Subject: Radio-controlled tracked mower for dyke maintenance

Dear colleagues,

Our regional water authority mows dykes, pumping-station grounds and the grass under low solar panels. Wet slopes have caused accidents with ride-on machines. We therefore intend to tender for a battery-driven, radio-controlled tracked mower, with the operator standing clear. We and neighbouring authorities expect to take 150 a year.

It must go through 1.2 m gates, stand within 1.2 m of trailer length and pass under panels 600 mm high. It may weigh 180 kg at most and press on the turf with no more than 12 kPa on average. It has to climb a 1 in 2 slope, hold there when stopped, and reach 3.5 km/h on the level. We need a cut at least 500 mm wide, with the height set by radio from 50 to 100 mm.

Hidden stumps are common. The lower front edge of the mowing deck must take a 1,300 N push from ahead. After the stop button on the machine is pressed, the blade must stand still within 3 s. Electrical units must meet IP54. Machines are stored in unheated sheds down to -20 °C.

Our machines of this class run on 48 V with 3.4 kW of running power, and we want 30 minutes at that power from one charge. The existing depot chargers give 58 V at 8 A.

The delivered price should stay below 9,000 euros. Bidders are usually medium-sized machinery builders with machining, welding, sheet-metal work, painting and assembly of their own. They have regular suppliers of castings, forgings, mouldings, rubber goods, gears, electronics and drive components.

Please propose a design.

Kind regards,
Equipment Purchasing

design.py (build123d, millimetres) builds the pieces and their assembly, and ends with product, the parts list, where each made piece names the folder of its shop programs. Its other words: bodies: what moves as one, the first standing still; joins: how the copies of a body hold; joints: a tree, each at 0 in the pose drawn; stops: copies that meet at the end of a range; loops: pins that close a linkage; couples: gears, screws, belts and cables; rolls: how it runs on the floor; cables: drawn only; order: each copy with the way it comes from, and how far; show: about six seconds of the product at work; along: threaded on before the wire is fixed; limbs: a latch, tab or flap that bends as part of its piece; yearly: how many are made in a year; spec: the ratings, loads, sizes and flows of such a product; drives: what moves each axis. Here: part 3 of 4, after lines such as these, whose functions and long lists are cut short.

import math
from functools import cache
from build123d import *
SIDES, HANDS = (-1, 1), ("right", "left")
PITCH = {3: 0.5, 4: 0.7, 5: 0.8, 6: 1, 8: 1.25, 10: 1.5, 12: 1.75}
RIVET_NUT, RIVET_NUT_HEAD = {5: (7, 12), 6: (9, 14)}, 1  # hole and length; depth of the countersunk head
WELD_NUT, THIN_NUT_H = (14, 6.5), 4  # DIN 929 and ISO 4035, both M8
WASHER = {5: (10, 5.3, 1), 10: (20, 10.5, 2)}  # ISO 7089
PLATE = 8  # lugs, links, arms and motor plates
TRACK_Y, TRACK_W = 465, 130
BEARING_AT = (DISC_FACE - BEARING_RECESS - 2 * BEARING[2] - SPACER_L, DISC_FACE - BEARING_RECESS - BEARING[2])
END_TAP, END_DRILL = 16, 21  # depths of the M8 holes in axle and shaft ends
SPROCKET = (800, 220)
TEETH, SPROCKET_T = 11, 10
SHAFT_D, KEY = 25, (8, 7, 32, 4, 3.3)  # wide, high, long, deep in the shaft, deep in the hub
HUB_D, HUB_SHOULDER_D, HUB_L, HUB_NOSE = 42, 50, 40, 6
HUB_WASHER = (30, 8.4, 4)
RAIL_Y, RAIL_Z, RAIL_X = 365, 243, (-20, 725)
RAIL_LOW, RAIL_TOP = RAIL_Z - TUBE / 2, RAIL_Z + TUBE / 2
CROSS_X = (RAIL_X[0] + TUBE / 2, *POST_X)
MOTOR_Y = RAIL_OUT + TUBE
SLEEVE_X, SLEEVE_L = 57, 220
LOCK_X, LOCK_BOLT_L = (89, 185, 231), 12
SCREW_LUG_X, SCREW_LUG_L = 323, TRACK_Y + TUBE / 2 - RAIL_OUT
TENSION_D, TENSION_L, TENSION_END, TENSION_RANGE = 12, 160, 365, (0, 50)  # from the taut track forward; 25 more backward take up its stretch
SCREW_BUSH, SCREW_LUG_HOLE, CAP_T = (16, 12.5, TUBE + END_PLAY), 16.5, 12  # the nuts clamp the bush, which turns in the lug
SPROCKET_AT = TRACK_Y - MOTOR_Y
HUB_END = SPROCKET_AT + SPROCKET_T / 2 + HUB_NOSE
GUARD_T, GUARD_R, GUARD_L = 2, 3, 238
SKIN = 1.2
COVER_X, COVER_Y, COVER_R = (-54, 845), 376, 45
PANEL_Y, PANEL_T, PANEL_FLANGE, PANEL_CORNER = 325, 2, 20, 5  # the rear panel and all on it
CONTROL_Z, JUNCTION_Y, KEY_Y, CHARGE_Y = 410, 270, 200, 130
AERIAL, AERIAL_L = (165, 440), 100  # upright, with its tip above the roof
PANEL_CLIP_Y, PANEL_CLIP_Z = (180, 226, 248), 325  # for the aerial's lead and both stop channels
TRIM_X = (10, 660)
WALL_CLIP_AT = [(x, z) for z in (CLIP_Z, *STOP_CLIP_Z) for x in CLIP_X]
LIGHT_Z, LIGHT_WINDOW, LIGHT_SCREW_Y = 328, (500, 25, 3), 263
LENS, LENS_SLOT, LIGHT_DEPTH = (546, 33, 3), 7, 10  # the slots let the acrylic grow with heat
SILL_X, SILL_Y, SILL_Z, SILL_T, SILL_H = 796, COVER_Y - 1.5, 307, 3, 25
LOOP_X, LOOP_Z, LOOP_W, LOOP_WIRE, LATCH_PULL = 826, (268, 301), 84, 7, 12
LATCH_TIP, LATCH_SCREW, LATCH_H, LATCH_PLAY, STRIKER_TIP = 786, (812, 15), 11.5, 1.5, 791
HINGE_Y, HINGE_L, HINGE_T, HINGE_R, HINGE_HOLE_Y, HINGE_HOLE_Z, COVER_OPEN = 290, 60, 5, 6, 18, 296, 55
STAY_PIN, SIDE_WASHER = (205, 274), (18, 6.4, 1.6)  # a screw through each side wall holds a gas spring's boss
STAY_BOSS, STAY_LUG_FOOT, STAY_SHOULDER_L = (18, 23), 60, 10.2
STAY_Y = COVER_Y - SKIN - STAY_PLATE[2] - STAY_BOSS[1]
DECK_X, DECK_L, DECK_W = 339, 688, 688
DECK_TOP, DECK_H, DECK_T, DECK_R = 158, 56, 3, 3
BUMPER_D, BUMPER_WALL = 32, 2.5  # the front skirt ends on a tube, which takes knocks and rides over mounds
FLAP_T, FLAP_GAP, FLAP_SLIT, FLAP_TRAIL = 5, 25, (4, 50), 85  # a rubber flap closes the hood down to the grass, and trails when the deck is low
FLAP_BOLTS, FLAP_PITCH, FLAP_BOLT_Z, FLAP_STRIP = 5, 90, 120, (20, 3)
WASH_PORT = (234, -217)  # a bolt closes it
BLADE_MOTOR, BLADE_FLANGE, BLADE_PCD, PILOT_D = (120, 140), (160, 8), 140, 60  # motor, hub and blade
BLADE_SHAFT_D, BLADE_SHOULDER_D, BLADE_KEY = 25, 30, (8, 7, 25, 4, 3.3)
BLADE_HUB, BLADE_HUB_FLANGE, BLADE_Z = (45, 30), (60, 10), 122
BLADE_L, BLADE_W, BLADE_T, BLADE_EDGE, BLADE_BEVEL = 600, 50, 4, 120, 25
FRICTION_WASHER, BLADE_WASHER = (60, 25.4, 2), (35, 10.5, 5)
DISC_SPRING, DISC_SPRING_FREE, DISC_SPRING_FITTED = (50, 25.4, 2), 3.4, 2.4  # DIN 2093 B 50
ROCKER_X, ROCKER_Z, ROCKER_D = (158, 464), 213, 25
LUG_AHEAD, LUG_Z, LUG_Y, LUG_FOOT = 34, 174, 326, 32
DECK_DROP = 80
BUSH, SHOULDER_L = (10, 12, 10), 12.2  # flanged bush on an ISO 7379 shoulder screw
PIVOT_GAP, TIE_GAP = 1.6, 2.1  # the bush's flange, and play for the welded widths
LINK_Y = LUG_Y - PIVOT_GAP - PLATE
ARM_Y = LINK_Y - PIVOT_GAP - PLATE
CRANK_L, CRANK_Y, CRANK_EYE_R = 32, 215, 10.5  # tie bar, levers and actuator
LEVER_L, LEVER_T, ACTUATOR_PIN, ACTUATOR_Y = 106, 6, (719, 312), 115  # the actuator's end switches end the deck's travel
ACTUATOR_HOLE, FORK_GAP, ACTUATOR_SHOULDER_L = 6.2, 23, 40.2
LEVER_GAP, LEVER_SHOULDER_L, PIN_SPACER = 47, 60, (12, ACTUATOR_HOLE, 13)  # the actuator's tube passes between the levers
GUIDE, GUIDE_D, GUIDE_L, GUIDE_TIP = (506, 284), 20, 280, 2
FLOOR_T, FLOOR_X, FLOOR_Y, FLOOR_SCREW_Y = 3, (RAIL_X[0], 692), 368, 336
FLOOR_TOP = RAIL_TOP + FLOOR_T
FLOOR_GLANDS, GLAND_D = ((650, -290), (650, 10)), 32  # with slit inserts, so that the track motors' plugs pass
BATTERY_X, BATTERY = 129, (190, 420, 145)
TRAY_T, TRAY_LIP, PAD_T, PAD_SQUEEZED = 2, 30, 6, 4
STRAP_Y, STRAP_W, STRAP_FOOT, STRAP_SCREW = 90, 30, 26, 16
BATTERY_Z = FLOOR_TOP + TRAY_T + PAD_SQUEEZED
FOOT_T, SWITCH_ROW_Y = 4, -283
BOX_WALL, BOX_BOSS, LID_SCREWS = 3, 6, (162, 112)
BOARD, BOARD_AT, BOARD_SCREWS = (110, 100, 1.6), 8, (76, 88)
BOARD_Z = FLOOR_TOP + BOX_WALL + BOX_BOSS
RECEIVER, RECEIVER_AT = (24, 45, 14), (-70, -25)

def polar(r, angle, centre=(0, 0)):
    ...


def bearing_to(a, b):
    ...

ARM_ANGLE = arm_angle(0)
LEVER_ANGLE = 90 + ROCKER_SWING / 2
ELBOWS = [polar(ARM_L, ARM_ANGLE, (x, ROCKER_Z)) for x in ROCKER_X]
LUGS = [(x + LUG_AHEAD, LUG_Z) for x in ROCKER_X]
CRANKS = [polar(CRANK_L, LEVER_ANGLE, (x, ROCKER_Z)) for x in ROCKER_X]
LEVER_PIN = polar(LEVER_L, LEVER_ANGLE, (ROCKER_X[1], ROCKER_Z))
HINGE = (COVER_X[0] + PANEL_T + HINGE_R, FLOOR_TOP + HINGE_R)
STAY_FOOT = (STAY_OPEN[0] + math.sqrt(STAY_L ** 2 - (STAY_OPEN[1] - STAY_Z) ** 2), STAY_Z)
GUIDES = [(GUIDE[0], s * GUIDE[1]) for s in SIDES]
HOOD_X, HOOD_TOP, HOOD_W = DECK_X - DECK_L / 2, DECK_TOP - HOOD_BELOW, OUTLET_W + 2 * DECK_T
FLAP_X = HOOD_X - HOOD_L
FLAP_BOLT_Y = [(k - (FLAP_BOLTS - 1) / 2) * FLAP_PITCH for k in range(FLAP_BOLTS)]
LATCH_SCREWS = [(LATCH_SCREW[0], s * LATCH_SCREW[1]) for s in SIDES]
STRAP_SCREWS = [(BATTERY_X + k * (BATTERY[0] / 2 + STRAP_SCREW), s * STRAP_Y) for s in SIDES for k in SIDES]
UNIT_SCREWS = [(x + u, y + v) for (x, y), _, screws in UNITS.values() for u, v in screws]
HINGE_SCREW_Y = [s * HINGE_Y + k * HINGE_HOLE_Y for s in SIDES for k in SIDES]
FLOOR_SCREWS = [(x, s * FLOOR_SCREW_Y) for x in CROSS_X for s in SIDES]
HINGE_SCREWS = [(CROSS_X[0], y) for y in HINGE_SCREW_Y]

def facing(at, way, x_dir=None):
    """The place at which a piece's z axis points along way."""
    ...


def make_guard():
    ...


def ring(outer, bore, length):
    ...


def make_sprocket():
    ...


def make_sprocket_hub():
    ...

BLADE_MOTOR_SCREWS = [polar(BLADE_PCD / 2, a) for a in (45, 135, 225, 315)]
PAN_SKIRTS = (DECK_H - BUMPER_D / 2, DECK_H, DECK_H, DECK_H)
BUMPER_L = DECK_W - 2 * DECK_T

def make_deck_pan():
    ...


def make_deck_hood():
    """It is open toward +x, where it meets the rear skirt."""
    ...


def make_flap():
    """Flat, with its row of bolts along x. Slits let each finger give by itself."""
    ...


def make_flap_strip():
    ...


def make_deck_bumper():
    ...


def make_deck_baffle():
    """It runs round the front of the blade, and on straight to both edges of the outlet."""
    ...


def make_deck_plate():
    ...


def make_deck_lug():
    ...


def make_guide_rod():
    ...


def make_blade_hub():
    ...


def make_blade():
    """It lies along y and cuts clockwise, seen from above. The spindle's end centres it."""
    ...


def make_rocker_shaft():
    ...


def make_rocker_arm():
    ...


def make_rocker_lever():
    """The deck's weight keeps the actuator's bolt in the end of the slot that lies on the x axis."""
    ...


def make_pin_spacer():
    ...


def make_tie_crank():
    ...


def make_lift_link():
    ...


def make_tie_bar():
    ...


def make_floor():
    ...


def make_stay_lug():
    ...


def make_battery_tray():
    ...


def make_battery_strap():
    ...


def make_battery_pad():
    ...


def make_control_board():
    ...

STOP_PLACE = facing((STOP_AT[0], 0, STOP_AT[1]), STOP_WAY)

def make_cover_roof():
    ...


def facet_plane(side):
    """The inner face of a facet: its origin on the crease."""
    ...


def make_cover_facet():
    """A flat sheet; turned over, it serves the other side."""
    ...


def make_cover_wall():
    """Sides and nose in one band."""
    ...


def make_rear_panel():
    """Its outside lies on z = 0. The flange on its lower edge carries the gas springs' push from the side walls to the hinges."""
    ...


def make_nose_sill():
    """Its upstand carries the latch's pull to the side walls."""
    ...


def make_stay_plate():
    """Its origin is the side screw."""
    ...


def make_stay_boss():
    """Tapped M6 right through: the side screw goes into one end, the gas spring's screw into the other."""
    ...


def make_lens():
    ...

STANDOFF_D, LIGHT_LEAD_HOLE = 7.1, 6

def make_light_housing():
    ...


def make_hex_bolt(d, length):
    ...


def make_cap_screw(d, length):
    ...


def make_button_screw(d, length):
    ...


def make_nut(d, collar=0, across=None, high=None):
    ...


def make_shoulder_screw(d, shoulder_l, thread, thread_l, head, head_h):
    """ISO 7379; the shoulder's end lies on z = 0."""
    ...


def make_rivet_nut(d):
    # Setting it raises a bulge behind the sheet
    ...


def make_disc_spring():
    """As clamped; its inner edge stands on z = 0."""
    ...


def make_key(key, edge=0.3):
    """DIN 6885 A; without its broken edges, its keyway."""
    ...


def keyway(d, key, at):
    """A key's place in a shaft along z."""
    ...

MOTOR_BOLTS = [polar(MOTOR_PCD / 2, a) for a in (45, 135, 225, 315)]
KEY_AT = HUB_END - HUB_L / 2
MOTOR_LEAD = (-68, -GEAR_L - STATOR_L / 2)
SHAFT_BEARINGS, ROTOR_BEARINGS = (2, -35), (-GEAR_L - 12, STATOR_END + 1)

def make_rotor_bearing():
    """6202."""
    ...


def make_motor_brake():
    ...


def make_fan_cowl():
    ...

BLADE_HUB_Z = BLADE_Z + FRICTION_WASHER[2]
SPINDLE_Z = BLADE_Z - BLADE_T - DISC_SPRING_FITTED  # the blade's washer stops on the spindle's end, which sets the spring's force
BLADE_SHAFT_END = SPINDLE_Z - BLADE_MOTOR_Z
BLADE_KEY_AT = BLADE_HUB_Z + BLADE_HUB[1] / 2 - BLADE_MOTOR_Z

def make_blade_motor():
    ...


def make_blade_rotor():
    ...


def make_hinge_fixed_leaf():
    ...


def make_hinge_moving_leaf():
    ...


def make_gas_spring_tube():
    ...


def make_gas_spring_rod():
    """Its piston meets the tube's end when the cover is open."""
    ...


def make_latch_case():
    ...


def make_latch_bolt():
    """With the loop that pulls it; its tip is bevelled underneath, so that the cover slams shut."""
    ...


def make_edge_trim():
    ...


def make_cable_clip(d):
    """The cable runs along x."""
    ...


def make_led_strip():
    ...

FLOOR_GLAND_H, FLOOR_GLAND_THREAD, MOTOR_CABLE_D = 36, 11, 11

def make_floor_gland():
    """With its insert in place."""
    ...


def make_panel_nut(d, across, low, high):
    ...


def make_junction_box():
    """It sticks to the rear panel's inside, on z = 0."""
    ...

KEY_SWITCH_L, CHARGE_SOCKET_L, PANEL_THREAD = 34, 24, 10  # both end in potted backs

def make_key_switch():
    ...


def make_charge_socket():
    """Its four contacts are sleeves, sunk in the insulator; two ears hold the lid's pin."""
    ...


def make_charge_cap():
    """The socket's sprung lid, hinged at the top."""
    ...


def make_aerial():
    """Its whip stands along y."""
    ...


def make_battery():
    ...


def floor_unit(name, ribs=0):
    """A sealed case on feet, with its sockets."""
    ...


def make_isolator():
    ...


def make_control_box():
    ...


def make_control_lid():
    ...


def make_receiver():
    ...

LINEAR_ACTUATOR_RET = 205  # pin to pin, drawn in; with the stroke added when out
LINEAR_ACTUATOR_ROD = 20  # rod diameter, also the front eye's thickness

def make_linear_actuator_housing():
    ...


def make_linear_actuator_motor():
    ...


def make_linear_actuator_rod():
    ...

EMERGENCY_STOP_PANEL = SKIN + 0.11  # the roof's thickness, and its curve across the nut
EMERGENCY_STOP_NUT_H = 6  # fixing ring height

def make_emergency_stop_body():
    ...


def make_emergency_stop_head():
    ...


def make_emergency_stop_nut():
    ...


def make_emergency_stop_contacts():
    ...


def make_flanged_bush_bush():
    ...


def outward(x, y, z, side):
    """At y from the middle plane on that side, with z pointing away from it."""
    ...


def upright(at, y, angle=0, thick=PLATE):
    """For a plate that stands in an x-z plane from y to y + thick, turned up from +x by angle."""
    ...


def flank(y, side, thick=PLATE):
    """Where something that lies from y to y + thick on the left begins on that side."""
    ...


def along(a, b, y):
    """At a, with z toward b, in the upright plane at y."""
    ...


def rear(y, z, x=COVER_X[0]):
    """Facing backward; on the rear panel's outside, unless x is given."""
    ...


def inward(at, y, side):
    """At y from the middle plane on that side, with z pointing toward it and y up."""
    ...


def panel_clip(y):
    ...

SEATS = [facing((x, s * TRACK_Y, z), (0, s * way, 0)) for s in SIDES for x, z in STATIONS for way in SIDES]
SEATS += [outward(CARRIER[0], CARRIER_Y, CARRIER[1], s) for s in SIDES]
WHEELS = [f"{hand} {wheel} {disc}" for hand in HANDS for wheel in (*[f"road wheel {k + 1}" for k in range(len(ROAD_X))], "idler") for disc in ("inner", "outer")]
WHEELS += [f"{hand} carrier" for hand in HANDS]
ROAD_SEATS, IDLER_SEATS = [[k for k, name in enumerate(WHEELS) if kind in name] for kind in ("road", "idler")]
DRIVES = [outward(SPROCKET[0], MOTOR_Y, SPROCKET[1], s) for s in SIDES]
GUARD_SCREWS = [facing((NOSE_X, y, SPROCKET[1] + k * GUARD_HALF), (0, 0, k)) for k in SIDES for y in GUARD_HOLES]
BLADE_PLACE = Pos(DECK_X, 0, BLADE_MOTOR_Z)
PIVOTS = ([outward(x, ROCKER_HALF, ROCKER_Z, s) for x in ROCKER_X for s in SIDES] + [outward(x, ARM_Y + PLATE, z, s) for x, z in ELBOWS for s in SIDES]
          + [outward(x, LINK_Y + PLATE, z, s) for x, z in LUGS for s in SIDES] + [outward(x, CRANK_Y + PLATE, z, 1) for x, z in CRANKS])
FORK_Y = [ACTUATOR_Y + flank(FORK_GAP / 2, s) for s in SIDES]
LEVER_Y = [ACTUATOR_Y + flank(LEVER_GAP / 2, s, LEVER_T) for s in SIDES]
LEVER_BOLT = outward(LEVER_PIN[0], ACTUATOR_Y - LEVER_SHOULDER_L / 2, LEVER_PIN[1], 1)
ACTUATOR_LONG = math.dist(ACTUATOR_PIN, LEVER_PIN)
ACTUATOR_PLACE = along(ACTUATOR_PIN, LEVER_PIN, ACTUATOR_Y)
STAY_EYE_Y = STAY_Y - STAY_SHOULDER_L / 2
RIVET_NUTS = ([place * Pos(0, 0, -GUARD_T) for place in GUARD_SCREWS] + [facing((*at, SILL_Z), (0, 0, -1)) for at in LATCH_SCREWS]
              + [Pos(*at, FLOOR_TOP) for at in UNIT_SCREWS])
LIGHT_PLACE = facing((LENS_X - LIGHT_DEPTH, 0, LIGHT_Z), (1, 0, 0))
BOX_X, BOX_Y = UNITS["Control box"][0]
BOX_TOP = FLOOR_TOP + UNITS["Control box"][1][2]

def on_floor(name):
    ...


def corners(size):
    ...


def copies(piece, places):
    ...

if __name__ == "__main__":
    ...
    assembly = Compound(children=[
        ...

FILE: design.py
        *copies(make_rotor_bearing(), [d * Pos(0, 0, z) for d in DRIVES for z in ROTOR_BEARINGS]),  # Rotor bearing
        *copies(make_motor_brake(), DRIVES),  # Motor brake
        *copies(make_fan_cowl(), DRIVES),  # Fan cowl
        *copies(make_hex_bolt(10, 20), [d * Pos(*at, PLATE) for d in DRIVES for at in MOTOR_BOLTS]),  # Motor bolt
        *copies(make_key(KEY), [d * keyway(SHAFT_D, KEY, KEY_AT) for d in DRIVES]),  # Drive key
        *copies(make_sprocket_hub(), [d * Pos(0, 0, HUB_END - HUB_L) for d in DRIVES]),  # Sprocket hub
        *copies(make_sprocket(), [d * Pos(0, 0, SPROCKET_AT - SPROCKET_T / 2) for d in DRIVES]),  # Sprocket
        *copies(ring(*HUB_WASHER), [d * Pos(0, 0, HUB_END) for d in DRIVES]),  # Hub washer
        *copies(make_hex_bolt(8, 20), [d * Pos(0, 0, HUB_END + HUB_WASHER[2]) for d in DRIVES]),  # Hub bolt
        *copies(make_guard(), [Pos(SPROCKET[0], s * (MOTOR_Y - GUARD_L / 2), SPROCKET[1]) for s in SIDES]),  # Guard
        *copies(make_rivet_nut(5), RIVET_NUTS),  # Rivet nut
        *copies(make_button_screw(5, 16), GUARD_SCREWS),  # Guard screw

        Pos(DECK_X, 0, DECK_TOP) * make_deck_pan(),  # Deck pan-1
        Pos(DECK_X, 0, DECK_TOP - DECK_H) * make_deck_baffle(),  # Deck baffle-1
        Pos(DECK_X, 0, DECK_TOP) * make_deck_plate(),  # Deck plate-1
        *copies(make_deck_lug(), [upright(at, flank(LUG_Y, s)) for at in LUGS for s in SIDES]),  # Deck lug
        facing((DECK_X + DECK_L / 2 - DECK_T - BUMPER_D / 2, -BUMPER_L / 2, DECK_TOP - PAN_SKIRTS[0]), (0, 1, 0)) * make_deck_bumper(),  # Deck bumper-1
        Pos(HOOD_X, 0, HOOD_TOP) * make_deck_hood(),  # Deck hood-1
        rear(0, FLAP_BOLT_Z, FLAP_X) * make_flap(),  # Flap-1
        rear(0, FLAP_BOLT_Z, FLAP_X - FLAP_T) * make_flap_strip(),  # Flap strip-1
        *copies(make_hex_bolt(6, 20), [rear(y, FLAP_BOLT_Z, FLAP_X - FLAP_T - FLAP_STRIP[1]) for y in FLAP_BOLT_Y]),  # Flap bolt
        *copies(make_nut(6, 1.8), [facing((FLAP_X + DECK_T, y, FLAP_BOLT_Z), (1, 0, 0)) for y in FLAP_BOLT_Y]),  # Flap nut

        Pos(*WASH_PORT, DECK_TOP) * make_hex_bolt(8, 10),  # Wash plug-1
        *copies(make_guide_rod(), [Pos(*at, DECK_TOP) for at in GUIDES]),  # Guide rod
        *copies(ring(*WASHER[10]), [facing((*at, DECK_TOP - DECK_T), (0, 0, -1)) for at in GUIDES]),  # Rod washer
        *copies(make_cap_screw(10, 20), [facing((*at, DECK_TOP - DECK_T - WASHER[10][2]), (0, 0, -1)) for at in GUIDES]),  # Rod screw
        BLADE_PLACE * make_blade_motor(),  # Blade motor-1
        BLADE_PLACE * make_blade_rotor(),  # Blade rotor-1
        *copies(make_cap_screw(8, 16), [BLADE_PLACE * Pos(*at, BLADE_FLANGE[1]) for at in BLADE_MOTOR_SCREWS]),  # Flange screw
        BLADE_PLACE * keyway(BLADE_SHAFT_D, BLADE_KEY, BLADE_KEY_AT) * make_key(BLADE_KEY),  # Blade key-1
        Pos(DECK_X, 0, BLADE_HUB_Z) * make_blade_hub(),  # Blade hub-1
        Pos(DECK_X, 0, BLADE_Z) * ring(*FRICTION_WASHER),  # Friction washer-1
        Pos(DECK_X, 0, BLADE_Z - BLADE_T) * make_blade(),  # Blade-1
        Pos(DECK_X, 0, SPINDLE_Z) * make_disc_spring(),  # Disc spring-1
        facing((DECK_X, 0, SPINDLE_Z), (0, 0, -1)) * ring(*BLADE_WASHER),  # Blade washer-1
        facing((DECK_X, 0, SPINDLE_Z - BLADE_WASHER[2]), (0, 0, -1)) * make_hex_bolt(10, 25),  # Blade bolt-1
        *copies(make_rocker_shaft(), [outward(x, 0, ROCKER_Z, 1) for x in ROCKER_X]),  # Rocker shaft
        *copies(make_rocker_arm(), [upright((x, ROCKER_Z), flank(ARM_Y, s), ARM_ANGLE) for x in ROCKER_X for s in SIDES]),  # Rocker arm
        *copies(make_rocker_lever(), [upright((ROCKER_X[1], ROCKER_Z), y, LEVER_ANGLE, LEVER_T) for y in LEVER_Y]),  # Rocker lever
        *copies(make_tie_crank(), [upright((x, ROCKER_Z), CRANK_Y, LEVER_ANGLE) for x in ROCKER_X]),  # Tie crank
        upright(CRANKS[0], CRANK_Y + PLATE + TIE_GAP) * make_tie_bar(),  # Tie bar-1
        *copies(make_lift_link(), [upright(low, flank(LINK_Y, s), bearing_to(low, high)) for low, high in zip(LUGS, ELBOWS) for s in SIDES]),  # Lift link
        *copies(make_flanged_bush_bush(), [p * Pos(0, 0, gap) * Rot(180, 0, 0) for p, gap in zip(PIVOTS, [PIVOT_GAP] * 12 + [TIE_GAP] * 2)]),  # Pivot bush
        *copies(make_shoulder_screw(10, SHOULDER_L, 8, 13, 16, 7), PIVOTS),  # Pivot screw
        *copies(make_nut(8, high=THIN_NUT_H), [p * Pos(0, 0, -PLATE) * Rot(180, 0, 0) for p in PIVOTS[4:]]),  # Pivot nut
        ACTUATOR_PLACE * make_linear_actuator_housing(),  # Actuator housing-1
        ACTUATOR_PLACE * make_linear_actuator_motor(),  # Actuator motor-1
        ACTUATOR_PLACE * Pos(0, 0, ACTUATOR_LONG - LINEAR_ACTUATOR_RET) * make_linear_actuator_rod(),  # Actuator rod-1
        outward(ACTUATOR_PIN[0], FORK_Y[0], ACTUATOR_PIN[1], 1) * make_shoulder_screw(6, ACTUATOR_SHOULDER_L, 5, 9.5, 10, 4.5),  # Actuator bolt-1
        LEVER_BOLT * make_shoulder_screw(6, LEVER_SHOULDER_L, 5, 9.5, 10, 4.5),  # Lever bolt-1
        *copies(make_pin_spacer(), [facing((LEVER_PIN[0], ACTUATOR_Y + s * LINEAR_ACTUATOR_ROD / 2, LEVER_PIN[1]), (0, s, 0)) for s in SIDES]),  # Pin spacer
        LEVER_BOLT * Rot(180, 0, 0) * ring(*WASHER[5]),  # Lever washer-1
        *copies(make_nut(5, 1.5), [inward(ACTUATOR_PIN, FORK_Y[0], 1), LEVER_BOLT * Rot(180, 0, 0) * Pos(0, 0, WASHER[5][2])]),  # Actuator nut

        Pos(0, 0, RAIL_TOP) * make_floor(),  # Floor-1
        *copies(make_stay_lug(), [upright(STAY_FOOT, flank(STAY_Y, s)) for s in SIDES]),  # Stay lug
        *copies(make_rivet_nut(6), [Pos(*at, RAIL_TOP) for at in FLOOR_SCREWS + HINGE_SCREWS] + [Pos(*at, FLOOR_TOP) for at in STRAP_SCREWS]),  # Floor nut
        *copies(make_button_screw(6, 20), [Pos(*at, FLOOR_TOP) for at in FLOOR_SCREWS] + [Pos(*at, FLOOR_TOP + 2 * TRAY_T) for at in STRAP_SCREWS]),  # Floor screw
        *copies(make_button_screw(6, 25), [Pos(*at, FLOOR_TOP + HINGE_T) for at in HINGE_SCREWS]),  # Hinge screw
        *copies(make_floor_gland(), [Pos(*at, FLOOR_TOP) for at in FLOOR_GLANDS]),  # Floor gland
        *copies(make_panel_nut(GLAND_D, 41, -FLOOR_T - 7, 7), [Pos(*at, FLOOR_TOP) for at in FLOOR_GLANDS]),  # Floor gland nut
        Pos(BATTERY_X, 0, FLOOR_TOP) * make_battery_tray(),  # Battery tray-1
        Pos(BATTERY_X, 0, FLOOR_TOP + TRAY_T) * make_battery_pad(),  # Battery pad-1
        Pos(BATTERY_X, 0, BATTERY_Z) * make_battery(),  # Battery-1
        *copies(make_battery_strap(), [Pos(BATTERY_X, s * STRAP_Y, FLOOR_TOP + TRAY_T) for s in SIDES]),  # Battery strap
        on_floor("Fuse holder") * floor_unit("Fuse holder"),  # Fuse holder-1
        on_floor("Isolator") * make_isolator(),  # Isolator-1
        on_floor("Contactor") * floor_unit("Contactor"),  # Contactor-1
        on_floor("Converter fuse") * floor_unit("Converter fuse"),  # Converter fuse-1
        on_floor("Charge fuse") * floor_unit("Charge fuse"),  # Charge fuse-1
        on_floor("Tilt switch") * floor_unit("Tilt switch"),  # Tilt switch-1
        on_floor("Cover switch") * floor_unit("Cover switch"),  # Cover switch-1
        on_floor("Blade driver") * floor_unit("Blade driver", 8),  # Blade driver-1
        on_floor("Track driver") * floor_unit("Track driver", 16),  # Track driver-1
        on_floor("Converter") * floor_unit("Converter", 6),  # Converter-1
        on_floor("Control box") * make_control_box(),  # Control box-1
        *copies(make_cap_screw(5, 16), [Pos(*at, FLOOR_TOP + FOOT_T) for at in UNIT_SCREWS]),  # Unit screw
        Pos(BOX_X + BOARD_AT, BOX_Y, BOARD_Z) * make_control_board(),  # Control board-1
        *copies(make_cap_screw(3, 6), [Pos(BOX_X + BOARD_AT + u, BOX_Y + v, BOARD_Z + BOARD[2]) for u, v in corners(BOARD_SCREWS)]),  # Board screw
        Pos(BOX_X + RECEIVER_AT[0], BOX_Y + RECEIVER_AT[1], FLOOR_TOP + BOX_WALL) * make_receiver(),  # Receiver-1
        Pos(BOX_X, BOX_Y, BOX_TOP) * make_control_lid(),  # Control lid-1
        *copies(make_cap_screw(3, 10), [Pos(BOX_X + u, BOX_Y + v, BOX_TOP + BOX_WALL) for u, v in corners(LID_SCREWS)]),  # Lid screw

        make_cover_wall(),  # Cover wall-1
        make_cover_roof(),  # Cover roof-1
        *copies(make_cover_facet(), [facet_plane(-1).location, facet_plane(1).location * Pos(0, 0, -SKIN)]),  # Cover facet
        facing((COVER_X[0], 0, 0), (1, 0, 0)) * make_rear_panel(),  # Rear panel-1
        Pos(SILL_X, 0, SILL_Z) * make_nose_sill(),  # Nose sill-1
        *copies(make_stay_plate(), [inward(STAY_PIN, COVER_Y - SKIN, s) for s in SIDES]),  # Stay plate
        *copies(make_stay_boss(), [inward(STAY_PIN, STAY_Y + STAY_BOSS[1], s) for s in SIDES]),  # Stay boss
        *copies(ring(*SIDE_WASHER), [outward(STAY_PIN[0], COVER_Y, STAY_PIN[1], s) for s in SIDES]),  # Side washer
        *copies(make_cap_screw(6, 16), [outward(STAY_PIN[0], COVER_Y + SIDE_WASHER[2], STAY_PIN[1], s) for s in SIDES]),  # Side screw
        *copies(make_edge_trim(), [Pos(TRIM_X[0], s * (COVER_Y - SKIN / 2), RAIL_TOP) for s in SIDES]),  # Edge trim
        *copies(make_cable_clip(4), [inward(at, COVER_Y - SKIN, 1) for at in WALL_CLIP_AT] + [panel_clip(y) for y in PANEL_CLIP_Y]),  # Cable clip
        panel_clip(CHARGE_Y) * make_cable_clip(6),  # Charge clip-1
        LIGHT_PLACE * make_light_housing(),  # Light housing-1
        *copies(ring(STANDOFF_D, 4, LIGHT_DEPTH), [LIGHT_PLACE * Pos(s * LIGHT_SCREW_Y, 0, 0) for s in SIDES]),  # Light standoff
        LIGHT_PLACE * Pos(0, 0, SKIN) * make_led_strip(),  # LED strip-1
        LIGHT_PLACE * Pos(0, 0, LIGHT_DEPTH) * make_lens(),  # Lens-1
        *copies(make_button_screw(4, 12), [facing((COVER_X[1], s * LIGHT_SCREW_Y, LIGHT_Z), (1, 0, 0)) for s in SIDES]),  # Light screw
        make_latch_case(),  # Latch case-1
        make_latch_bolt(),  # Latch bolt-1
        *copies(make_button_screw(5, 25), [facing((*at, SILL_Z - LATCH_H), (0, 0, -1)) for at in LATCH_SCREWS]),  # Latch screw
        *copies(make_hinge_fixed_leaf(), [Pos(HINGE[0], s * HINGE_Y, HINGE[1]) for s in SIDES]),  # Hinge fixed leaf
        *copies(make_hinge_moving_leaf(), [Pos(HINGE[0], s * HINGE_Y, HINGE[1]) * Rot(0, -90, 0) for s in SIDES]),  # Hinge moving leaf
        *copies(make_button_screw(5, 8), [rear(y, HINGE_HOLE_Z) for y in HINGE_SCREW_Y]),  # Panel screw
        *copies(make_gas_spring_tube(), [along(STAY_PIN, STAY_FOOT, s * STAY_EYE_Y) for s in SIDES]),  # Gas spring tube
        *copies(make_gas_spring_rod(), [along(STAY_FOOT, STAY_PIN, s * STAY_EYE_Y) for s in SIDES]),  # Gas spring rod
        *copies(make_shoulder_screw(8, STAY_SHOULDER_L, 6, 11, 13, 5.5), [inward(at, STAY_Y, s) for at in (STAY_PIN, STAY_FOOT) for s in SIDES]),  # Stay screw
        STOP_PLACE * make_emergency_stop_body(),  # Stop button body-1
        STOP_PLACE * make_emergency_stop_head(),  # Stop button head-1
        STOP_PLACE * make_emergency_stop_nut(),  # Stop button nut-1
        STOP_PLACE * make_emergency_stop_contacts(),  # Stop button contacts-1
        rear(JUNCTION_Y, CONTROL_Z, COVER_X[0] + PANEL_T) * make_junction_box(),  # Junction box-1
        rear(KEY_Y, CONTROL_Z) * make_key_switch(),  # Key switch-1
        rear(KEY_Y, CONTROL_Z) * make_panel_nut(19, 22, -PANEL_T - 4, 4),  # Key switch nut-1
        rear(CHARGE_Y, CONTROL_Z) * make_charge_socket(),  # Charge socket-1
        rear(CHARGE_Y, CONTROL_Z) * make_panel_nut(20, 23, -PANEL_T - 4, 4),  # Charge socket nut-1
        rear(CHARGE_Y, CONTROL_Z) * make_charge_cap(),  # Charge cap-1
        rear(*AERIAL) * make_aerial(),  # Aerial-1
        rear(*AERIAL) * make_panel_nut(6.35, 10, -PANEL_T - 2.5, 2.5),  # Aerial nut-1
    ])


# ---------------------------------------------------------------- product

def named(piece, *numbers):
    return [f"{piece}-{k}" for k in numbers]


def every(piece, count):
    return named(piece, *range(1, count + 1))


def first(*pieces):
    return [f"{piece}-1" for piece in pieces]


def made(names, material, finish):
    return {name: {"folder": name.lower().replace(" ", "_"), "material": material, "finish": finish} for name in names}


def unit(bought, **parts):
    """The parts of one bought unit, each (material, finish, grams, threads...)."""
    return {name.replace("_", " "): {"bought": bought, "material": material, "finish": finish, "grams": grams, **({"threads": threads} if threads else {})}
        for name, (material, finish, grams, *threads) in parts.items()}


def thread(d, start, end, male=False, pitch=None, at=(0, 0)):
    return {"male": male, "d": d, "pitch": pitch or PITCH[d], "from": [*at, start], "to": [*at, end]}


BLACK, WHITE, S235 = "black paint", "#ebecf2 paint", "mild steel S235"
PIECES = {
    **made(["Side rail", "Cross member", "Post", "Outrigger", "Track beam", "Brace", "Lower rail", "Lower member", "Motor post",
            "Motor plate", "Sleeve", "Screw lug", "Carrier arm", "Rocker tab", "Actuator lug", "Striker", "Slide cap", "Deck pan",
            "Deck baffle", "Deck plate", "Deck lug", "Rocker arm", "Rocker lever", "Tie crank", "Tie bar", "Lift link", "Floor",
            "Stay lug", "Guide arm", "Guide sleeve", "Deck bumper", "Deck hood", "Flap strip"], S235, BLACK),
    **made(["Nose rail", "Slide", "Rocker shaft", "Carrier axle", "Sprocket", "Sprocket hub"], "structural steel S355", BLACK),
    **made(["Guard", "Battery tray", "Battery strap"], "steel DC01", BLACK),
    **made(["Cover wall", "Cover roof", "Cover facet", "Rear panel", "Light housing"], "steel DC01", WHITE),
    **made(["Nose sill", "Stay plate"], S235, WHITE),
    **made(["Axle", "Blade hub"], "steel C45", "zinc steel"),
    **made(["Spacer", "Idler collar", "Screw bush", "Pin spacer", "Stay boss"], "free-cutting steel 11SMnPb30", "zinc steel"),
    **made(["Guide rod"], "stainless steel 1.4057 QT800", "stainless steel"),
    **made(["Wheel disc"], "acetal (POM)", "#1f2022 plastic"),
    **made(["Guide bush"], "acetal (POM)", "black plastic"),
    **made(["Blade"], "wear steel 450 HB", BLACK),
    **made(["Lens"], "acrylic", "#62f59f plastic"),
    **made(["Battery pad"], "foam", "black rubber"),
    **made(["Flap"], "rubber NR", "black rubber"),
    **made(["Control board"], "FR4", "green plastic"),
    **{name: {"bought": size} for name, size in {
        "Tension screw": f"ROD M12x{TENSION_L}", "Jam nut": "ISO4035 M12", "Keeper nut": "ISO7040 M12", "Tension washer": "ISO7089 M12",
        "Lock bolt": f"ISO4017 M8x{LOCK_BOLT_L}", "Motor bolt": "ISO4017 M10x20", "Guard screw": "ISO7380 M5x16", "Rod screw": "ISO4762 M10x20",
        "Rod washer": "ISO7089 M10", "Flap bolt": "ISO4017 M6x20", "Flap nut": "ISO7040 M6", "Flange screw": "ISO4762 M8x16",
        "Blade bolt": "ISO4017 M10x25", "Lever washer": "ISO7089 M5", "Pivot nut": "ISO4035 M8", "Actuator nut": "ISO7040 M5",
        "Floor screw": "ISO7380 M6x20", "Hinge screw": "ISO7380 M6x25", "Unit screw": "ISO4762 M5x16", "Board screw": "ISO4762 M3x6",
        "Lid screw": "ISO4762 M3x10", "Light standoff": "STANDOFF M4x10", "Latch screw": "ISO7380 M5x25", "Panel screw": "ISO7380 M5x8"}.items()},
    "Wheel screw": {"bought": "ISO7380 M8x16", "finish": "bright steel"},
    "Light screw": {"bought": "ISO7380 M4x12", "finish": "zinc steel"},
    "Side screw": {"bought": "ISO4762 M6x16", "finish": "zinc steel"},
    "Wash plug": {"bought": "ISO4017 M8x10", "finish": "zinc steel"},
    "Hub bolt": {"bought": "ISO4017 M8x20", "finish": "blackened steel"},
    **unit("sealed ball bearing 6202-2RS, 15 x 35 x 11", Bearing_inner_ring=("bearing steel", "bright steel", 14),
        Bearing_outer_ring=("bearing steel", "black rubber", 31)),
    **unit("countersunk rivet nut M5, steel", Rivet_nut=("mild steel", "zinc steel", 1.7, thread(5, -RIVET_NUT[5][1] / 2, -RIVET_NUT[5][1]))),
    **unit("countersunk rivet nut M6, steel", Floor_nut=("mild steel", "zinc steel", 3.4, thread(6, -RIVET_NUT[6][1] / 2, -RIVET_NUT[6][1]))),
    **unit("self-adhesive cable clip 20 x 20, for 4 mm", Cable_clip=("pa6", "white plastic", 1.5)),
    **unit("self-adhesive cable clip 20 x 20, for 6 mm", Charge_clip=("pa6", "white plastic", 1.5)),
    **unit("hexagon weld nut DIN929 M8, unplated", Weld_nut=("mild steel", BLACK, 6, thread(8, 0, WELD_NUT[1]))),
    **unit("tube end plug or cap, plug for tube 30 x 30 x 1-2.5", Tube_plug=("polyethylene", "black plastic", 4.9)),
    **unit("large or penny washer ISO7093 M8, 24 x 2, zinc steel", Wheel_washer=("mild steel", "bright steel", 6.2)),
    **unit("shaft end washer M8, 30 x 4, blackened steel", Hub_washer=("steel C45", "blackened steel", 20.5)),
    **unit("large or penny washer ISO7093 M6, 18 x 1.6, zinc steel", Side_washer=("mild steel", "zinc steel", 2.8)),
    **unit("shaft end washer M10, 35 x 5, hardened steel", Blade_washer=("steel C45", "blackened steel", 34.4)),
    **unit("fibre friction washer for mower blades, 60 x 25.4 x 2", Friction_washer=("phenolic laminate", "brown plastic", 6.3)),
    **unit(f"disc spring DIN 2093 B 50, 50 x 25.4 x 2, free height {DISC_SPRING_FREE}, clamped to {DISC_SPRING_FITTED} with 4600 N",
           Disc_spring=("spring steel 51CrV4", "blackened steel", 22.9)),
    **unit("rubber track belt 130 x 60 x 40, steel corded", Track=("rubber NR", "#1e1d1c rubber", 9500)),
    **unit("brushless motor 48 V 650 W 3000 rpm with planetary gearbox 30:1, spring brake 4 N m and Hall sensors, IP54",
           Gear_case=("cast iron", BLACK, 2500, *[thread(10, 0, -18, at=at) for at in MOTOR_BOLTS]),
           Drive_shaft=("alloy steel", "bright steel", 1250, thread(8, HUB_END - 0.5, HUB_END - 2.5 - END_TAP)),
           Shaft_seal=("rubber NBR", "black rubber", 10), Shaft_bearing=("bearing steel", "bright steel", 130), Motor_housing=("aluminium", BLACK, 850),
           Motor_stator=("steel and copper", "copper", 1900), Motor_rotor=("steel and magnets", "bright steel", 1100),
           Rotor_bearing=("bearing steel", "bright steel", 45), Motor_brake=("mild steel", "zinc steel", 850), Fan_cowl=("PA6-GF30", "black plastic", 110)),
    **unit("parallel key DIN6885 A 8 x 7 x 32, steel C45", Drive_key=("steel C45", "bright steel", 13.3)),
    **unit("parallel key DIN6885 A 8 x 7 x 25, steel C45", Blade_key=("steel C45", "bright steel", 10.2)),
    **unit("brushless mower spindle motor 48 V 1500 W 3000 rpm with Hall sensors, IP65",
           Blade_motor=("aluminium and steel", BLACK, 4800),
           Blade_rotor=("steel and magnets", "bright steel", 2200, thread(10, BLADE_SHAFT_END, BLADE_SHAFT_END + 24))),
    # The bush is sold oversize for an H7 hole, and drawn as pressed in
    **unit("flanged plain bush 10 x 12 x 10, flange 18, plastic", Pivot_bush=("filled pa6 with solid lubricant", "dark grey plastic", 0.7)),
    **unit("shoulder screw 10 x 12, M8, ISO 7379, 12.9", Pivot_screw=("alloy steel 12.9", "blackened steel", 21.6, thread(8, 0, -13, True))),
    **unit("shoulder screw 6 x 40, M5, ISO 7379, 12.9", Actuator_bolt=("alloy steel 12.9", "blackened steel", 12.6, thread(5, 0, -9.5, True))),
    **unit("shoulder screw 6 x 60, M5, ISO 7379, 12.9", Lever_bolt=("alloy steel 12.9", "blackened steel", 17, thread(5, 0, -9.5, True))),
    **unit("shoulder screw 8 x 10, M6, ISO 7379, 12.9", Stay_screw=("alloy steel 12.9", "blackened steel", 11.1, thread(6, 0, -11, True))),
    **unit("electric linear actuator 24 V, 1500 N, 6 mm/s, stroke 100, self-locking, with end switches, IP65",
           Actuator_housing=("aluminium and zinc", "aluminium", 450), Actuator_motor=("steel", BLACK, 273), Actuator_rod=("stainless steel", "chrome", 277)),
    **unit("cable gland M32 x 1.5 with locknut and slit insert, for 11 mm cable with a plug to 26 mm, IP66",
           Floor_gland=("pa6", "black plastic", 42, thread(GLAND_D, 0, -FLOOR_GLAND_THREAD, True, 1.5)),
           Floor_gland_nut=("pa6", "black plastic", 5, thread(GLAND_D, -FLOOR_T, -FLOOR_T - 7, pitch=1.5))),
    **unit("LiFePO4 battery 48 V 40 Ah, 100 A steady and 150 A for 10 s, with protection board, thermistor and two handles, sealed to IP65",
           Battery=("steel case", "#24508c paint", 17000)),
    **unit("sealed fuse holder with MEGA fuse 70 V 80 A, IP66", Fuse_holder=("PBT", "black plastic", 110)),
    **unit("sealed fuse holder with blade fuse 80 V 5 A, IP66", Converter_fuse=("PBT", "black plastic", 25)),
    **unit("sealed fuse holder with blade fuse 80 V 10 A and blocking diode, IP66", Charge_fuse=("PBT", "black plastic", 60)),
    **unit("damped tilt switch 24 V 1 A, that opens past 45 degrees, IP67", Tilt_switch=("PBT", "black plastic", 50)),
    **unit("inductive proximity switch 24 V 0.5 A, range 10 mm, IP67", Cover_switch=("PBT", "black plastic", 50)),
    **unit("battery isolator switch 48 V 200 A, surface mounted, IP66", Isolator=("PC", "red plastic", 220)),
    **unit("sealed DC contactor 48 V 150 A with mirror contact, and a precharge stage that drops out with its coil 24 V 4 W, IP67", Contactor=("PBT", "dark grey plastic", 380)),
    **unit("brushless motor driver 48 V 50 A steady and 70 A for 2 s, RS-485, with an enable input without which it brakes the motor at 50 A and shorts it only below 275 rpm, IP65", Blade_driver=("aluminium", "aluminium", 700)),
    **unit("dual brushless motor driver 48 V 2 x 50 A, RS-485, with an enable input without which it brakes the motors at 32 A and drops both brake outputs, IP65", Track_driver=("aluminium", "aluminium", 1500)),
    **unit("potted converter 48 V to 24 V, 120 W, with remote on-off, IP67", Converter=("aluminium", "aluminium", 290)),
    **unit("enclosure 180 x 130 x 48, IP65, with brass inserts and nine cable glands",
           Control_box=("ABS", "light grey plastic", 260, *[thread(3, BOX_TOP - FLOOR_TOP, BOX_TOP - FLOOR_TOP - 10, at=at) for at in corners(LID_SCREWS)],
                        *[thread(3, BOX_WALL + BOX_BOSS, BOX_WALL, at=(u + BOARD_AT, v)) for u, v in corners(BOARD_SCREWS)])),
    **unit("lid with gasket for enclosure 180 x 130", Control_lid=("ABS", "light grey plastic", 75)),
    **unit("radio receiver 2.4 GHz, 9 channels, SBUS, 5 V, with failsafe", Receiver=("ABS", "black plastic", 15)),
    **unit("self-gripping rubber edge trim clip for sheet 1 to 1.5", Edge_trim=("rubber EPDM", "black rubber", 20)),
    **unit("green LED strip 24 V 6 W, self-adhesive, IP65", LED_strip=("silicone", "#62f59f plastic", 25)),
    **unit("slam latch with inner spring and pull loop 90", Latch_case=("zinc", BLACK, 110), Latch_bolt=("steel", "chrome", 90)),
    **unit("bolt-on steel hinge 60 x 5, one leaf tapped M5", Hinge_fixed_leaf=("mild steel", "zinc steel", 148),
           Hinge_moving_leaf=("mild steel", "zinc steel", 88,
               *[thread(5, HINGE_R, HINGE_R - HINGE_T, at=(HINGE_HOLE_Z - HINGE[1], k * HINGE_HOLE_Y)) for k in SIDES])),
    **unit("gas spring with eyes 8/18, stroke 200, length 485, 100 N", Gas_spring_tube=("mild steel S235", BLACK, 160), Gas_spring_rod=("steel C35", "chrome", 115)),
    **unit("emergency stop button 22 mm, 40 mm head, twist release, 2 NC in a sealed case with potted leads, IP65",
           Stop_button_body=("pa6", "black plastic", 14, thread(22, -13, -0.5, True, 1.5)), Stop_button_head=("pa6", "red plastic", 14),
           Stop_button_nut=("pa6", "grey plastic", 4, thread(22, -EMERGENCY_STOP_PANEL - EMERGENCY_STOP_NUT_H, -EMERGENCY_STOP_PANEL, pitch=1.5)),
           Stop_button_contacts=("pa6", "grey plastic", 50)),
    **unit("self-adhesive junction box 36 x 44 x 49, potted after wiring, IP67", Junction_box=("PBT", "black plastic", 70)),
    **unit("keylock switch 19 mm with nut and potted lead, on-off, 24 V 2 A, IP65", Key_switch=("zinc alloy", "chrome", 42, thread(19, 0, -20, True, 1)),
        Key_switch_nut=("brass", "nickel", 4, thread(19, -PANEL_T, -PANEL_T - 4, pitch=1))),
    **unit("round charging socket 20 mm with nut, sprung lid and potted leads, 2 shrouded female poles 250 V 16 A and 2 pilot poles, IP65",
           Charge_socket=("pa6", "black plastic", 22, thread(20, 0, -PANEL_THREAD, True, 1)), Charge_cap=("pa6", "black plastic", 4),
           Charge_socket_nut=("brass", "nickel", 4, thread(20, -PANEL_T, -PANEL_T - 4, pitch=1))),
    **unit("right-angle dipole aerial 2.4 GHz, flexible, with nut", Aerial=("TPE", "black plastic", 16, thread(6.35, 0, -PANEL_THREAD, True, 0.7)),
        Aerial_nut=("brass", "brass", 1, thread(6.35, -PANEL_T, -PANEL_T - 2.5, pitch=0.7))),
}
PIECES["Slide cap"]["threads"] = [thread(TENSION_D, 0, CAP_T)]

X, Y, Z = [1, 0, 0], [0, 1, 0], [0, 0, 1]


def xyz(at, y=0):
    return [at[0], y, at[1]]


def hinge(name, on, at, axis=Y, **more):
    return {"name": name, "type": "hinge", "on": on, "moves": name, "at": at, "axis": axis, **more}


def slide(name, on, at, axis, **more):
    return {"name": name, "type": "slide", "on": on, "moves": name, "at": at, "axis": axis, **more}


def turning(k):
    """What turns on this seat."""
    return [f"Wheel disc-{k + 1}", *named("Bearing outer ring", 2 * k + 1, 2 * k + 2)]


def clamped(k):
    """What a wheel screw clamps on this seat."""
    return [f"Spacer-{k + 1}", *named("Bearing inner ring", 2 * k + 1, 2 * k + 2), f"Wheel washer-{k + 1}", f"Wheel screw-{k + 1}"]


def collar(k):
    return f"Spacer-{len(SEATS) + ROAD_SEATS.index(k) + 1}" if k in ROAD_SEATS else f"Idler collar-{IDLER_SEATS.index(k) + 1}"


BODIES, JOINTS, COUPLES, STOPS = {"frame": first("Side rail")}, [], [], []
for i, (hand, s) in enumerate(zip(HANDS, SIDES)):
    n, y, seats = i + 1, s * TRACK_Y, [k for k, name in enumerate(WHEELS) if name.startswith(hand)]
    idler = [k for k in seats if k in IDLER_SEATS]
    BODIES |= {
        f"{hand} drive": [f"{p}-{n}" for p in ("Sprocket", "Sprocket hub", "Drive shaft", "Drive key", "Hub washer", "Hub bolt")],
        f"{hand} rotor": [f"Motor rotor-{n}"],
        f"{hand} tension": [f"Slide-{n}", f"Slide cap-{n}", f"Axle-{5 * n}", *[name for k in idler for name in (collar(k), *clamped(k))]],
        f"{hand} tension screw": [f"Tension screw-{n}", f"Screw bush-{n}", f"Keeper nut-{n}", *named("Jam nut", 2 * n - 1, 2 * n),
            *named("Tension washer", 2 * n - 1, 2 * n)],
        **{WHEELS[k]: turning(k) for k in seats}}
    JOINTS += [
        hinge(f"{hand} drive", "frame", xyz(SPROCKET, y)),
        hinge(f"{hand} rotor", "frame", xyz(SPROCKET, s * (MOTOR_Y + MOTOR_LEAD[1]))),
        slide(f"{hand} tension", "frame", [SLEEVE_X + SLEEVE_L / 2, y, RAIL_Z], X, range=TENSION_RANGE, holds_by=[f"Lock bolt-{3 * n - 1}", f"Slide-{n}"]),
        hinge(f"{hand} tension screw", "frame", [SCREW_LUG_X, y, RAIL_Z], X),
        *[hinge(WHEELS[k], f"{hand} tension" if k in idler else "frame", list((SEATS[k] * Pos(0, 0, BEARING_AT[1])).position)) for k in seats]]
    COUPLES += [
        {"follows": f"{hand} rotor", "drive": f"{hand} drive", "ratio": 30, "between": [f"Motor rotor-{n}", f"Drive shaft-{n}"], "unit": True},
        {"follows": f"{hand} tension screw", "drive": f"{hand} tension", "ratio": -360 / PITCH[TENSION_D], "between": [f"Tension screw-{n}", f"Slide cap-{n}"]},
        *[{"follows": WHEELS[k], "drive": f"{hand} drive", "between": [f"Wheel disc-{k + 1}", f"Sprocket-{n}"], "belt": f"Track-{n}"} for k in seats]]
    STOPS += [{"joint": f"{hand} tension", "at": at, "between": pair}
        for at, pair in zip(TENSION_RANGE, ([f"Wheel disc-{idler[1] + 1}", f"Track-{n}"], [f"Slide cap-{n}", f"Jam nut-{2 * n}"]))]

COVER_SHEETS = first("Cover wall", "Rear panel", "Cover roof") + every("Cover facet", 2)
PANEL_PARTS = first("Key switch", "Charge socket", "Charge cap", "Aerial")
PANEL_NUTS = first("Key switch nut", "Charge socket nut", "Aerial nut")
STOP_PARTS = first("Stop button body", "Stop button head", "Stop button nut", "Stop button contacts")
WALL_CLIPS = every("Cable clip", len(WALL_CLIP_AT))
PANEL_CLIPS = every("Cable clip", len(WALL_CLIP_AT) + len(PANEL_CLIP_Y))[len(WALL_CLIP_AT):] + ["Charge clip-1"]
BLADE_STACK = first("Blade hub", "Friction washer", "Blade", "Disc spring", "Blade washer", "Blade bolt")

BODIES |= {
    "deck": first("Deck pan", "Deck baffle", "Deck plate", "Deck bumper", "Deck hood", "Flap", "Flap strip", "Wash plug", "Blade motor") + ["Weld nut-7"]
            + every("Deck lug", 4) + every("Guide rod", 2) + every("Rod washer", 2) + every("Rod screw", 2) + every("Flap bolt", FLAP_BOLTS)
            + every("Flap nut", FLAP_BOLTS) + every("Flange screw", 4) + named("Pivot bush", 9, 10, 11, 12),
    "blade": first("Blade rotor", "Blade key") + BLADE_STACK,
    "rear rocker": first("Rocker shaft", "Tie crank") + named("Rocker arm", 1, 2) + named("Pivot screw", 1, 2, 5, 6, 13) + named("Pivot nut", 1, 2, 9),
    "front rocker": ["Rocker shaft-2", "Tie crank-2"] + named("Rocker arm", 3, 4) + every("Rocker lever", 2)
                    + named("Pivot screw", 3, 4, 7, 8, 14) + named("Pivot nut", 3, 4, 10),
    "rear links": named("Lift link", 1, 2) + named("Pivot bush", 5, 6) + named("Pivot screw", 9, 10) + named("Pivot nut", 5, 6),
    "front links": named("Lift link", 3, 4) + named("Pivot bush", 7, 8) + named("Pivot screw", 11, 12) + named("Pivot nut", 7, 8),
    "tie bar": first("Tie bar") + named("Pivot bush", 13, 14),
    "actuator": first("Actuator housing", "Actuator motor"),
    "actuator rod": first("Actuator rod", "Lever bolt", "Lever washer") + every("Pin spacer", 2) + ["Actuator nut-2"],
    "cover": COVER_SHEETS + PANEL_PARTS + PANEL_NUTS + STOP_PARTS + WALL_CLIPS + PANEL_CLIPS + named("Rivet nut", 9, 10) + every("Panel screw", 4)
             + first("Junction box", "Nose sill", "Light housing", "LED strip", "Lens", "Latch case")
             + [name for p in ("Edge trim", "Light standoff", "Light screw", "Latch screw", "Hinge moving leaf", "Stay plate", "Stay boss", "Stay screw",
                               "Side washer", "Side screw") for name in every(p, 2)],
    "latch": first("Latch bolt"),
    **{f"{hand} stay {half}": [f"Gas spring {half}-{n}"] for n, hand in enumerate(HANDS, 1) for half in ("rod", "tube")}}


def way_to(a, b):
    return xyz(polar(1, bearing_to(a, b)))


JOINTS += [
    slide("deck", "frame", [GUIDE[0], 0, FLOOR_TOP], Z, range=[-DECK_DROP, 0], after={"flap": FLAP_TRAIL}),
    hinge("blade", "deck", [DECK_X, 0, BLADE_Z], [0, 0, -1]),
    *[hinge(f"{end} rocker", "frame", [x, 0, ROCKER_Z]) for end, x in zip(("rear", "front"), ROCKER_X)],
    *[hinge(f"{end} links", f"{end} rocker", xyz(at)) for end, at in zip(("rear", "front"), ELBOWS)],
    hinge("tie bar", "rear rocker", xyz(CRANKS[0], CRANK_Y + PLATE)),
    hinge("actuator", "frame", xyz(ACTUATOR_PIN, ACTUATOR_Y)),
    slide("actuator rod", "actuator", xyz(ACTUATOR_PIN, ACTUATOR_Y), way_to(ACTUATOR_PIN, LEVER_PIN)),
    hinge("cover", "frame", xyz(HINGE), [0, -1, 0], range=[0, COVER_OPEN], after={"latch": LATCH_PULL}, holds_by=first("Gas spring tube", "Gas spring rod")),
    slide("latch", "cover", [LOOP_X, 0, LOOP_Z[1]], X, range=[0, LATCH_PULL], holds_by=first("Latch case", "Latch bolt")),
    *[hinge(f"{hand} stay rod", "frame", xyz(STAY_FOOT, s * STAY_EYE_Y)) for hand, s in zip(HANDS, SIDES)],
    *[slide(f"{hand} stay tube", f"{hand} stay rod", xyz(STAY_FOOT, s * STAY_EYE_Y), way_to(STAY_FOOT, STAY_PIN)) for hand, s in zip(HANDS, SIDES)]]
STOPS += [{"joint": "cover", "at": 0, "between": first("Edge trim", "Side rail")},
    {"joint": "cover", "at": COVER_OPEN, "between": first("Gas spring rod", "Gas spring tube")},
          *[{"joint": "latch", "at": at, "between": first("Latch bolt", "Latch case")} for at in (0, LATCH_PULL)]]
LOOPS = [*[{"between": [f"{end} links", "deck"], "at": xyz(at), "axis": Y} for end, at in zip(("rear", "front"), LUGS)],
         {"between": ["tie bar", "front rocker"], "at": xyz(CRANKS[1], CRANK_Y + PLATE), "axis": Y},
         {"between": ["actuator rod", "front rocker"], "at": xyz(LEVER_PIN, ACTUATOR_Y), "axis": Y},
         *[{"between": [f"{hand} stay tube", "cover"], "at": xyz(STAY_PIN, s * STAY_EYE_Y), "axis": Y} for hand, s in zip(HANDS, SIDES)]]
FLAP_ROOT = -FLAP_STRIP[0] / 2 - FLAP_T
LIMBS = [{"name": "flap", "of": "Flap-1", "box": [[-HOOD_W, -FLAP_BOLT_Z, -1], [HOOD_W, FLAP_ROOT, FLAP_T + 1]],
          "at": [FLAP_X - FLAP_T, 0, FLAP_BOLT_Z + FLAP_ROOT], "axis": Y, "range": [0, FLAP_TRAIL]}]
FLOOR_NUTS = every("Rivet nut", len(RIVET_NUTS))[10:] + named("Floor nut", 11, 12, 13, 14)


def join(kind, piece, *others):
    return [[piece, other, kind] for other in others]


# All welds are MIG fillets, but for the cover's, which are TIG welded and ground flush outside.
# Each rocker is welded in a jig that pins all its eyes, so that the four arms stand alike and the deck hangs level.
# The wheel screws and the slides' lock bolts press on hollow tubes: they are tightened to 8 and 5 N m, and no further.
JOINS = []
for i in (0, 1):
    n, pair = i + 1, (2 * i + 1, 2 * i + 2)
    JOINS += join("weld", f"Side rail-{n}", *every("Cross member", 3), *named("Post", *pair), *named("Outrigger", pair[0] + 4, pair[1] + 4), f"Screw lug-{n}",
        f"Carrier arm-{n}", f"Motor post-{n}", "Nose rail-1", *named("Rocker tab", n, n + 2))
    for k in pair:
        JOINS += join("weld", f"Outrigger-{k}", f"Post-{k}", f"Track beam-{n}")
        JOINS += join("weld", f"Brace-{k}", f"Post-{k}", f"Track beam-{n}")
        JOINS += join("weld", f"Sleeve-{n}", f"Outrigger-{k + 4}")
        JOINS += join("weld", f"Rocker shaft-{n}", f"Rocker arm-{k}") + join("weld", "Deck pan-1", f"Deck lug-{k}")
        JOINS += join("press", f"Pivot bush-{k}", f"Rocker tab-{k}")
        JOINS += join("press", f"Pivot bush-{k + 4}", f"Lift link-{k}")
        JOINS += join("press", f"Pivot bush-{k + 8}", f"Deck lug-{k}")
    JOINS += join("weld", f"Lower rail-{n}", f"Post-{2 * n}", "Lower member-1")
    JOINS += join("weld", f"Motor post-{n}", "Lower member-1", f"Motor plate-{n}")
    JOINS += join("weld", "Nose rail-1", f"Actuator lug-{n}", f"Motor plate-{n}")
    JOINS += join("weld", f"Sleeve-{n}", *named("Weld nut", *range(3 * i + 1, 3 * i + 4)))
    JOINS += join("weld", f"Carrier arm-{n}", f"Carrier axle-{n}")
    JOINS += join("weld", f"Guide arm-{n}", "Cross member-3", f"Guide sleeve-{n}") + join("press", f"Guide sleeve-{n}", *named("Guide bush", n, n + 2))
    JOINS += join("weld", f"Slide-{n}", f"Slide cap-{n}")
    JOINS += join("weld", f"Sprocket-{n}", f"Sprocket hub-{n}")
    JOINS += join("weld", f"Rocker shaft-{n}", f"Tie crank-{n}")
    JOINS += join("weld", "Rocker shaft-2", f"Rocker lever-{n}")
    JOINS += join("weld", f"Cover facet-{n}", *first("Cover wall", "Cover roof"))
    JOINS += join("press", f"Track beam-{n}", *named("Tube plug", 6 * i + 1, 6 * i + 3))
    JOINS += join("press", f"Side rail-{n}", *named("Tube plug", 6 * i + 2, 6 * i + 4))
    JOINS += [[f"Post-{k}", f"Tube plug-{4 * i + 4 + k}", "press"] for k in pair]
    JOINS += join("press", "Tie bar-1", f"Pivot bush-{12 + n}")
    JOINS += join("press", "Light housing-1", f"Light standoff-{n}")
    JOINS += join("clamp", f"Edge trim-{n}", "Cover wall-1")
    JOINS += join("glue", f"Drive shaft-{n}", f"Hub bolt-{n}") + join("glue", f"Rocker shaft-{n}", *named("Pivot screw", *pair))
JOINS += join("glue", "Blade rotor-1", "Blade bolt-1")
JOINS += join("crimp", "Floor-1", *FLOOR_NUTS) + join("crimp", "Nose sill-1", *named("Rivet nut", 9, 10))
JOINS += [[f"Floor nut-{k}", f"Cross member-{CROSS_X.index(x) + 1}", "crimp"] for k, (x, _) in enumerate(FLOOR_SCREWS + HINGE_SCREWS, 1)]
JOINS += join("crimp", "Lower member-1", *named("Rivet nut", 1, 2, 3, 4))
JOINS += join("crimp", "Nose rail-1", *named("Rivet nut", 5, 6, 7, 8))
JOINS += join("glue", "Cover wall-1", *WALL_CLIPS) + join("glue", "Rear panel-1", *PANEL_CLIPS, "Junction box-1")
JOINS += [[disc, outer, "press"] for k in range(len(SEATS)) for disc, *outers in [turning(k)] for outer in outers]
JOINS += join("weld", "Nose rail-1", "Striker-1") + join("weld", "Floor-1", *every("Stay lug", 2))
JOINS += join("weld", "Deck pan-1", *first("Deck baffle", "Deck plate", "Deck bumper", "Deck hood"), "Weld nut-7")
JOINS += join("weld", "Cover roof-1", "Rear panel-1") + join("weld", "Cover wall-1", *first("Rear panel", "Cover roof", "Nose sill"), *every("Stay plate", 2))
JOINS += join("glue", "LED strip-1", "Light housing-1") + join("glue", "Receiver-1", "Control box-1") + join("glue", "Battery pad-1", "Battery tray-1")


def put(names, way=None, travel=60, **more):
    return {"put": [names] if isinstance(names, str) else names, **({"from": list(way), "travel": travel} if way else {}), **more}


def group(name, *steps):
    return {"group": name, "steps": list(steps)}


ABOVE, BELOW, AHEAD, BEHIND, LEFT, RIGHT = (0, 0, 1), (0, 0, -1), (1, 0, 0), (-1, 0, 0), (0, 1, 0), (0, -1, 0)
OUT, IN = (RIGHT, LEFT), (LEFT, RIGHT)
ORDER = [put("Side rail-1"), put(every("Cross member", 3), LEFT), put("Side rail-2", LEFT), put(every("Post", 4), BELOW), put(every("Rocker tab", 4), BELOW),
         put(every("Lower rail", 2), AHEAD), put("Lower member-1", AHEAD), put("Nose rail-1", ABOVE), put(every("Actuator lug", 2) + ["Striker-1"], ABOVE),
         put(every("Guide arm", 2), BELOW), put(every("Guide sleeve", 2), BEHIND)]
for i, out in enumerate(OUT):  # the rest of the frame
    n, pair = i + 1, (2 * i + 1, 2 * i + 2)
    ORDER += [put(named("Outrigger", *pair), out), put(f"Track beam-{n}", out), put(named("Brace", *pair), out, 120), put(f"Motor post-{n}", out),
        put(f"Motor plate-{n}", out),
              put(named("Outrigger", pair[0] + 4, pair[1] + 4), out), put(f"Sleeve-{n}", out), put(named("Weld nut", *range(3 * i + 1, 3 * i + 4)), BELOW, 20),
              put([f"Screw lug-{n}", f"Carrier arm-{n}"], out), put(f"Carrier axle-{n}", out)]
ORDER += [put(named("Tube plug", 1, 2, 7, 8), BEHIND, 20), put(named("Tube plug", 3, 4, 9, 10), AHEAD, 20), put(named("Tube plug", 5, 6, 11, 12), BELOW, 20),
          put(every("Floor nut", 10) + named("Rivet nut", 5, 6, 7, 8), ABOVE, 20), put(named("Rivet nut", 1, 2, 3, 4), BELOW, 20),
          put(named("Guide bush", 1, 2), BELOW, 25), put(named("Guide bush", 3, 4), ABOVE, 25)]


def wheel_steps(k):
    """Bearings go into the disc from both sides; then it goes on its axle."""
    out = tuple(round(v) for v in Plane(SEATS[k]).z_dir)
    back = tuple(-v for v in out)
    bearing = lambda j: [f"Bearing outer ring-{j}", f"Bearing inner ring-{j}"]
    return [group(f"wheel {k + 1}", put(f"Wheel disc-{k + 1}"), put(bearing(2 * k + 1), back, 15), put(f"Spacer-{k + 1}", out, 20),
        put(bearing(2 * k + 2), out, 18)),
            *([put(collar(k), out, 30)] if k < 20 else []), put(f"@wheel {k + 1}", out, 27), put(f"Wheel washer-{k + 1}", out, 10),
            put(f"Wheel screw-{k + 1}", out, 20)]


def gearmotor(n):
    single = ("Gear case", "Drive shaft", "Shaft seal", "Motor housing", "Motor stator", "Motor rotor", "Motor brake", "Fan cowl")
    return [f"{p}-{n}" for p in single] + [f"{p}-{k}" for p in ("Shaft bearing", "Rotor bearing") for k in (2 * n - 1, 2 * n)]


ORDER += [put(named("Pivot bush", i + 1, i + 3), IN[i], 15) for i in (0, 1)]
for n, end in enumerate(("rear", "front"), 1):
    steps = [put(f"Rocker shaft-{n}"), *([put(f"Rocker lever-{k}", LEFT, 260) for k in (1, 2)] if n == 2 else []), put(f"Tie crank-{n}", LEFT, 200),
        *[put(f"Rocker arm-{2 * n - 1 + i}", OUT[i]) for i in (0, 1)]]
    for i, k in enumerate((2 * n - 1, 2 * n)):
        steps += [group(f"link {k}", put(f"Lift link-{k}"), put(f"Pivot bush-{k + 4}", IN[i], 15)), put(f"@link {k}", OUT[i], 20),
            put(f"Pivot screw-{k + 4}", OUT[i], 30), put(f"Pivot nut-{k}", IN[i], 15)]
    ORDER += [group(f"{end} rocker", *steps), put(f"@{end} rocker", BELOW, 250), *[put(f"Pivot screw-{2 * n - 1 + i}", OUT[i], 30) for i in (0, 1)]]
ORDER += [
    group("tie", put("Tie bar-1"), put(named("Pivot bush", 13, 14), RIGHT, 15)), put("@tie", ABOVE), put(named("Pivot screw", 13, 14), LEFT, 30),
    put(named("Pivot nut", 9, 10), RIGHT, 15),
    group("deck", put("Deck pan-1"), put(first("Deck baffle", "Deck bumper") + ["Weld nut-7"], BELOW), put("Deck hood-1", BEHIND),
          put(every("Deck lug", 4) + ["Deck plate-1"], ABOVE), *[put(named("Pivot bush", 9 + i, 11 + i), IN[i], 15) for i in (0, 1)], put("Wash plug-1", ABOVE),
          put("Flap-1", BEHIND), put("Flap strip-1", BEHIND), put(every("Flap bolt", FLAP_BOLTS), BEHIND), put(every("Flap nut", FLAP_BOLTS), AHEAD, 15),
          put(every("Guide rod", 2), ABOVE), put(every("Rod washer", 2), BELOW), put(every("Rod screw", 2), BELOW),
          put(first("Blade motor", "Blade rotor"), ABOVE), put(every("Flange screw", 4), ABOVE, 150),
          put("Blade key-1", AHEAD, 10), *[put(name, BELOW) for name in BLADE_STACK]),
    put("@deck", BELOW, 380), *[put(named("Pivot screw", 9 + i, 11 + i), OUT[i], 30) for i in (0, 1)],
    *[put(named("Pivot nut", 5 + i, 7 + i), IN[i], 15) for i in (0, 1)]]
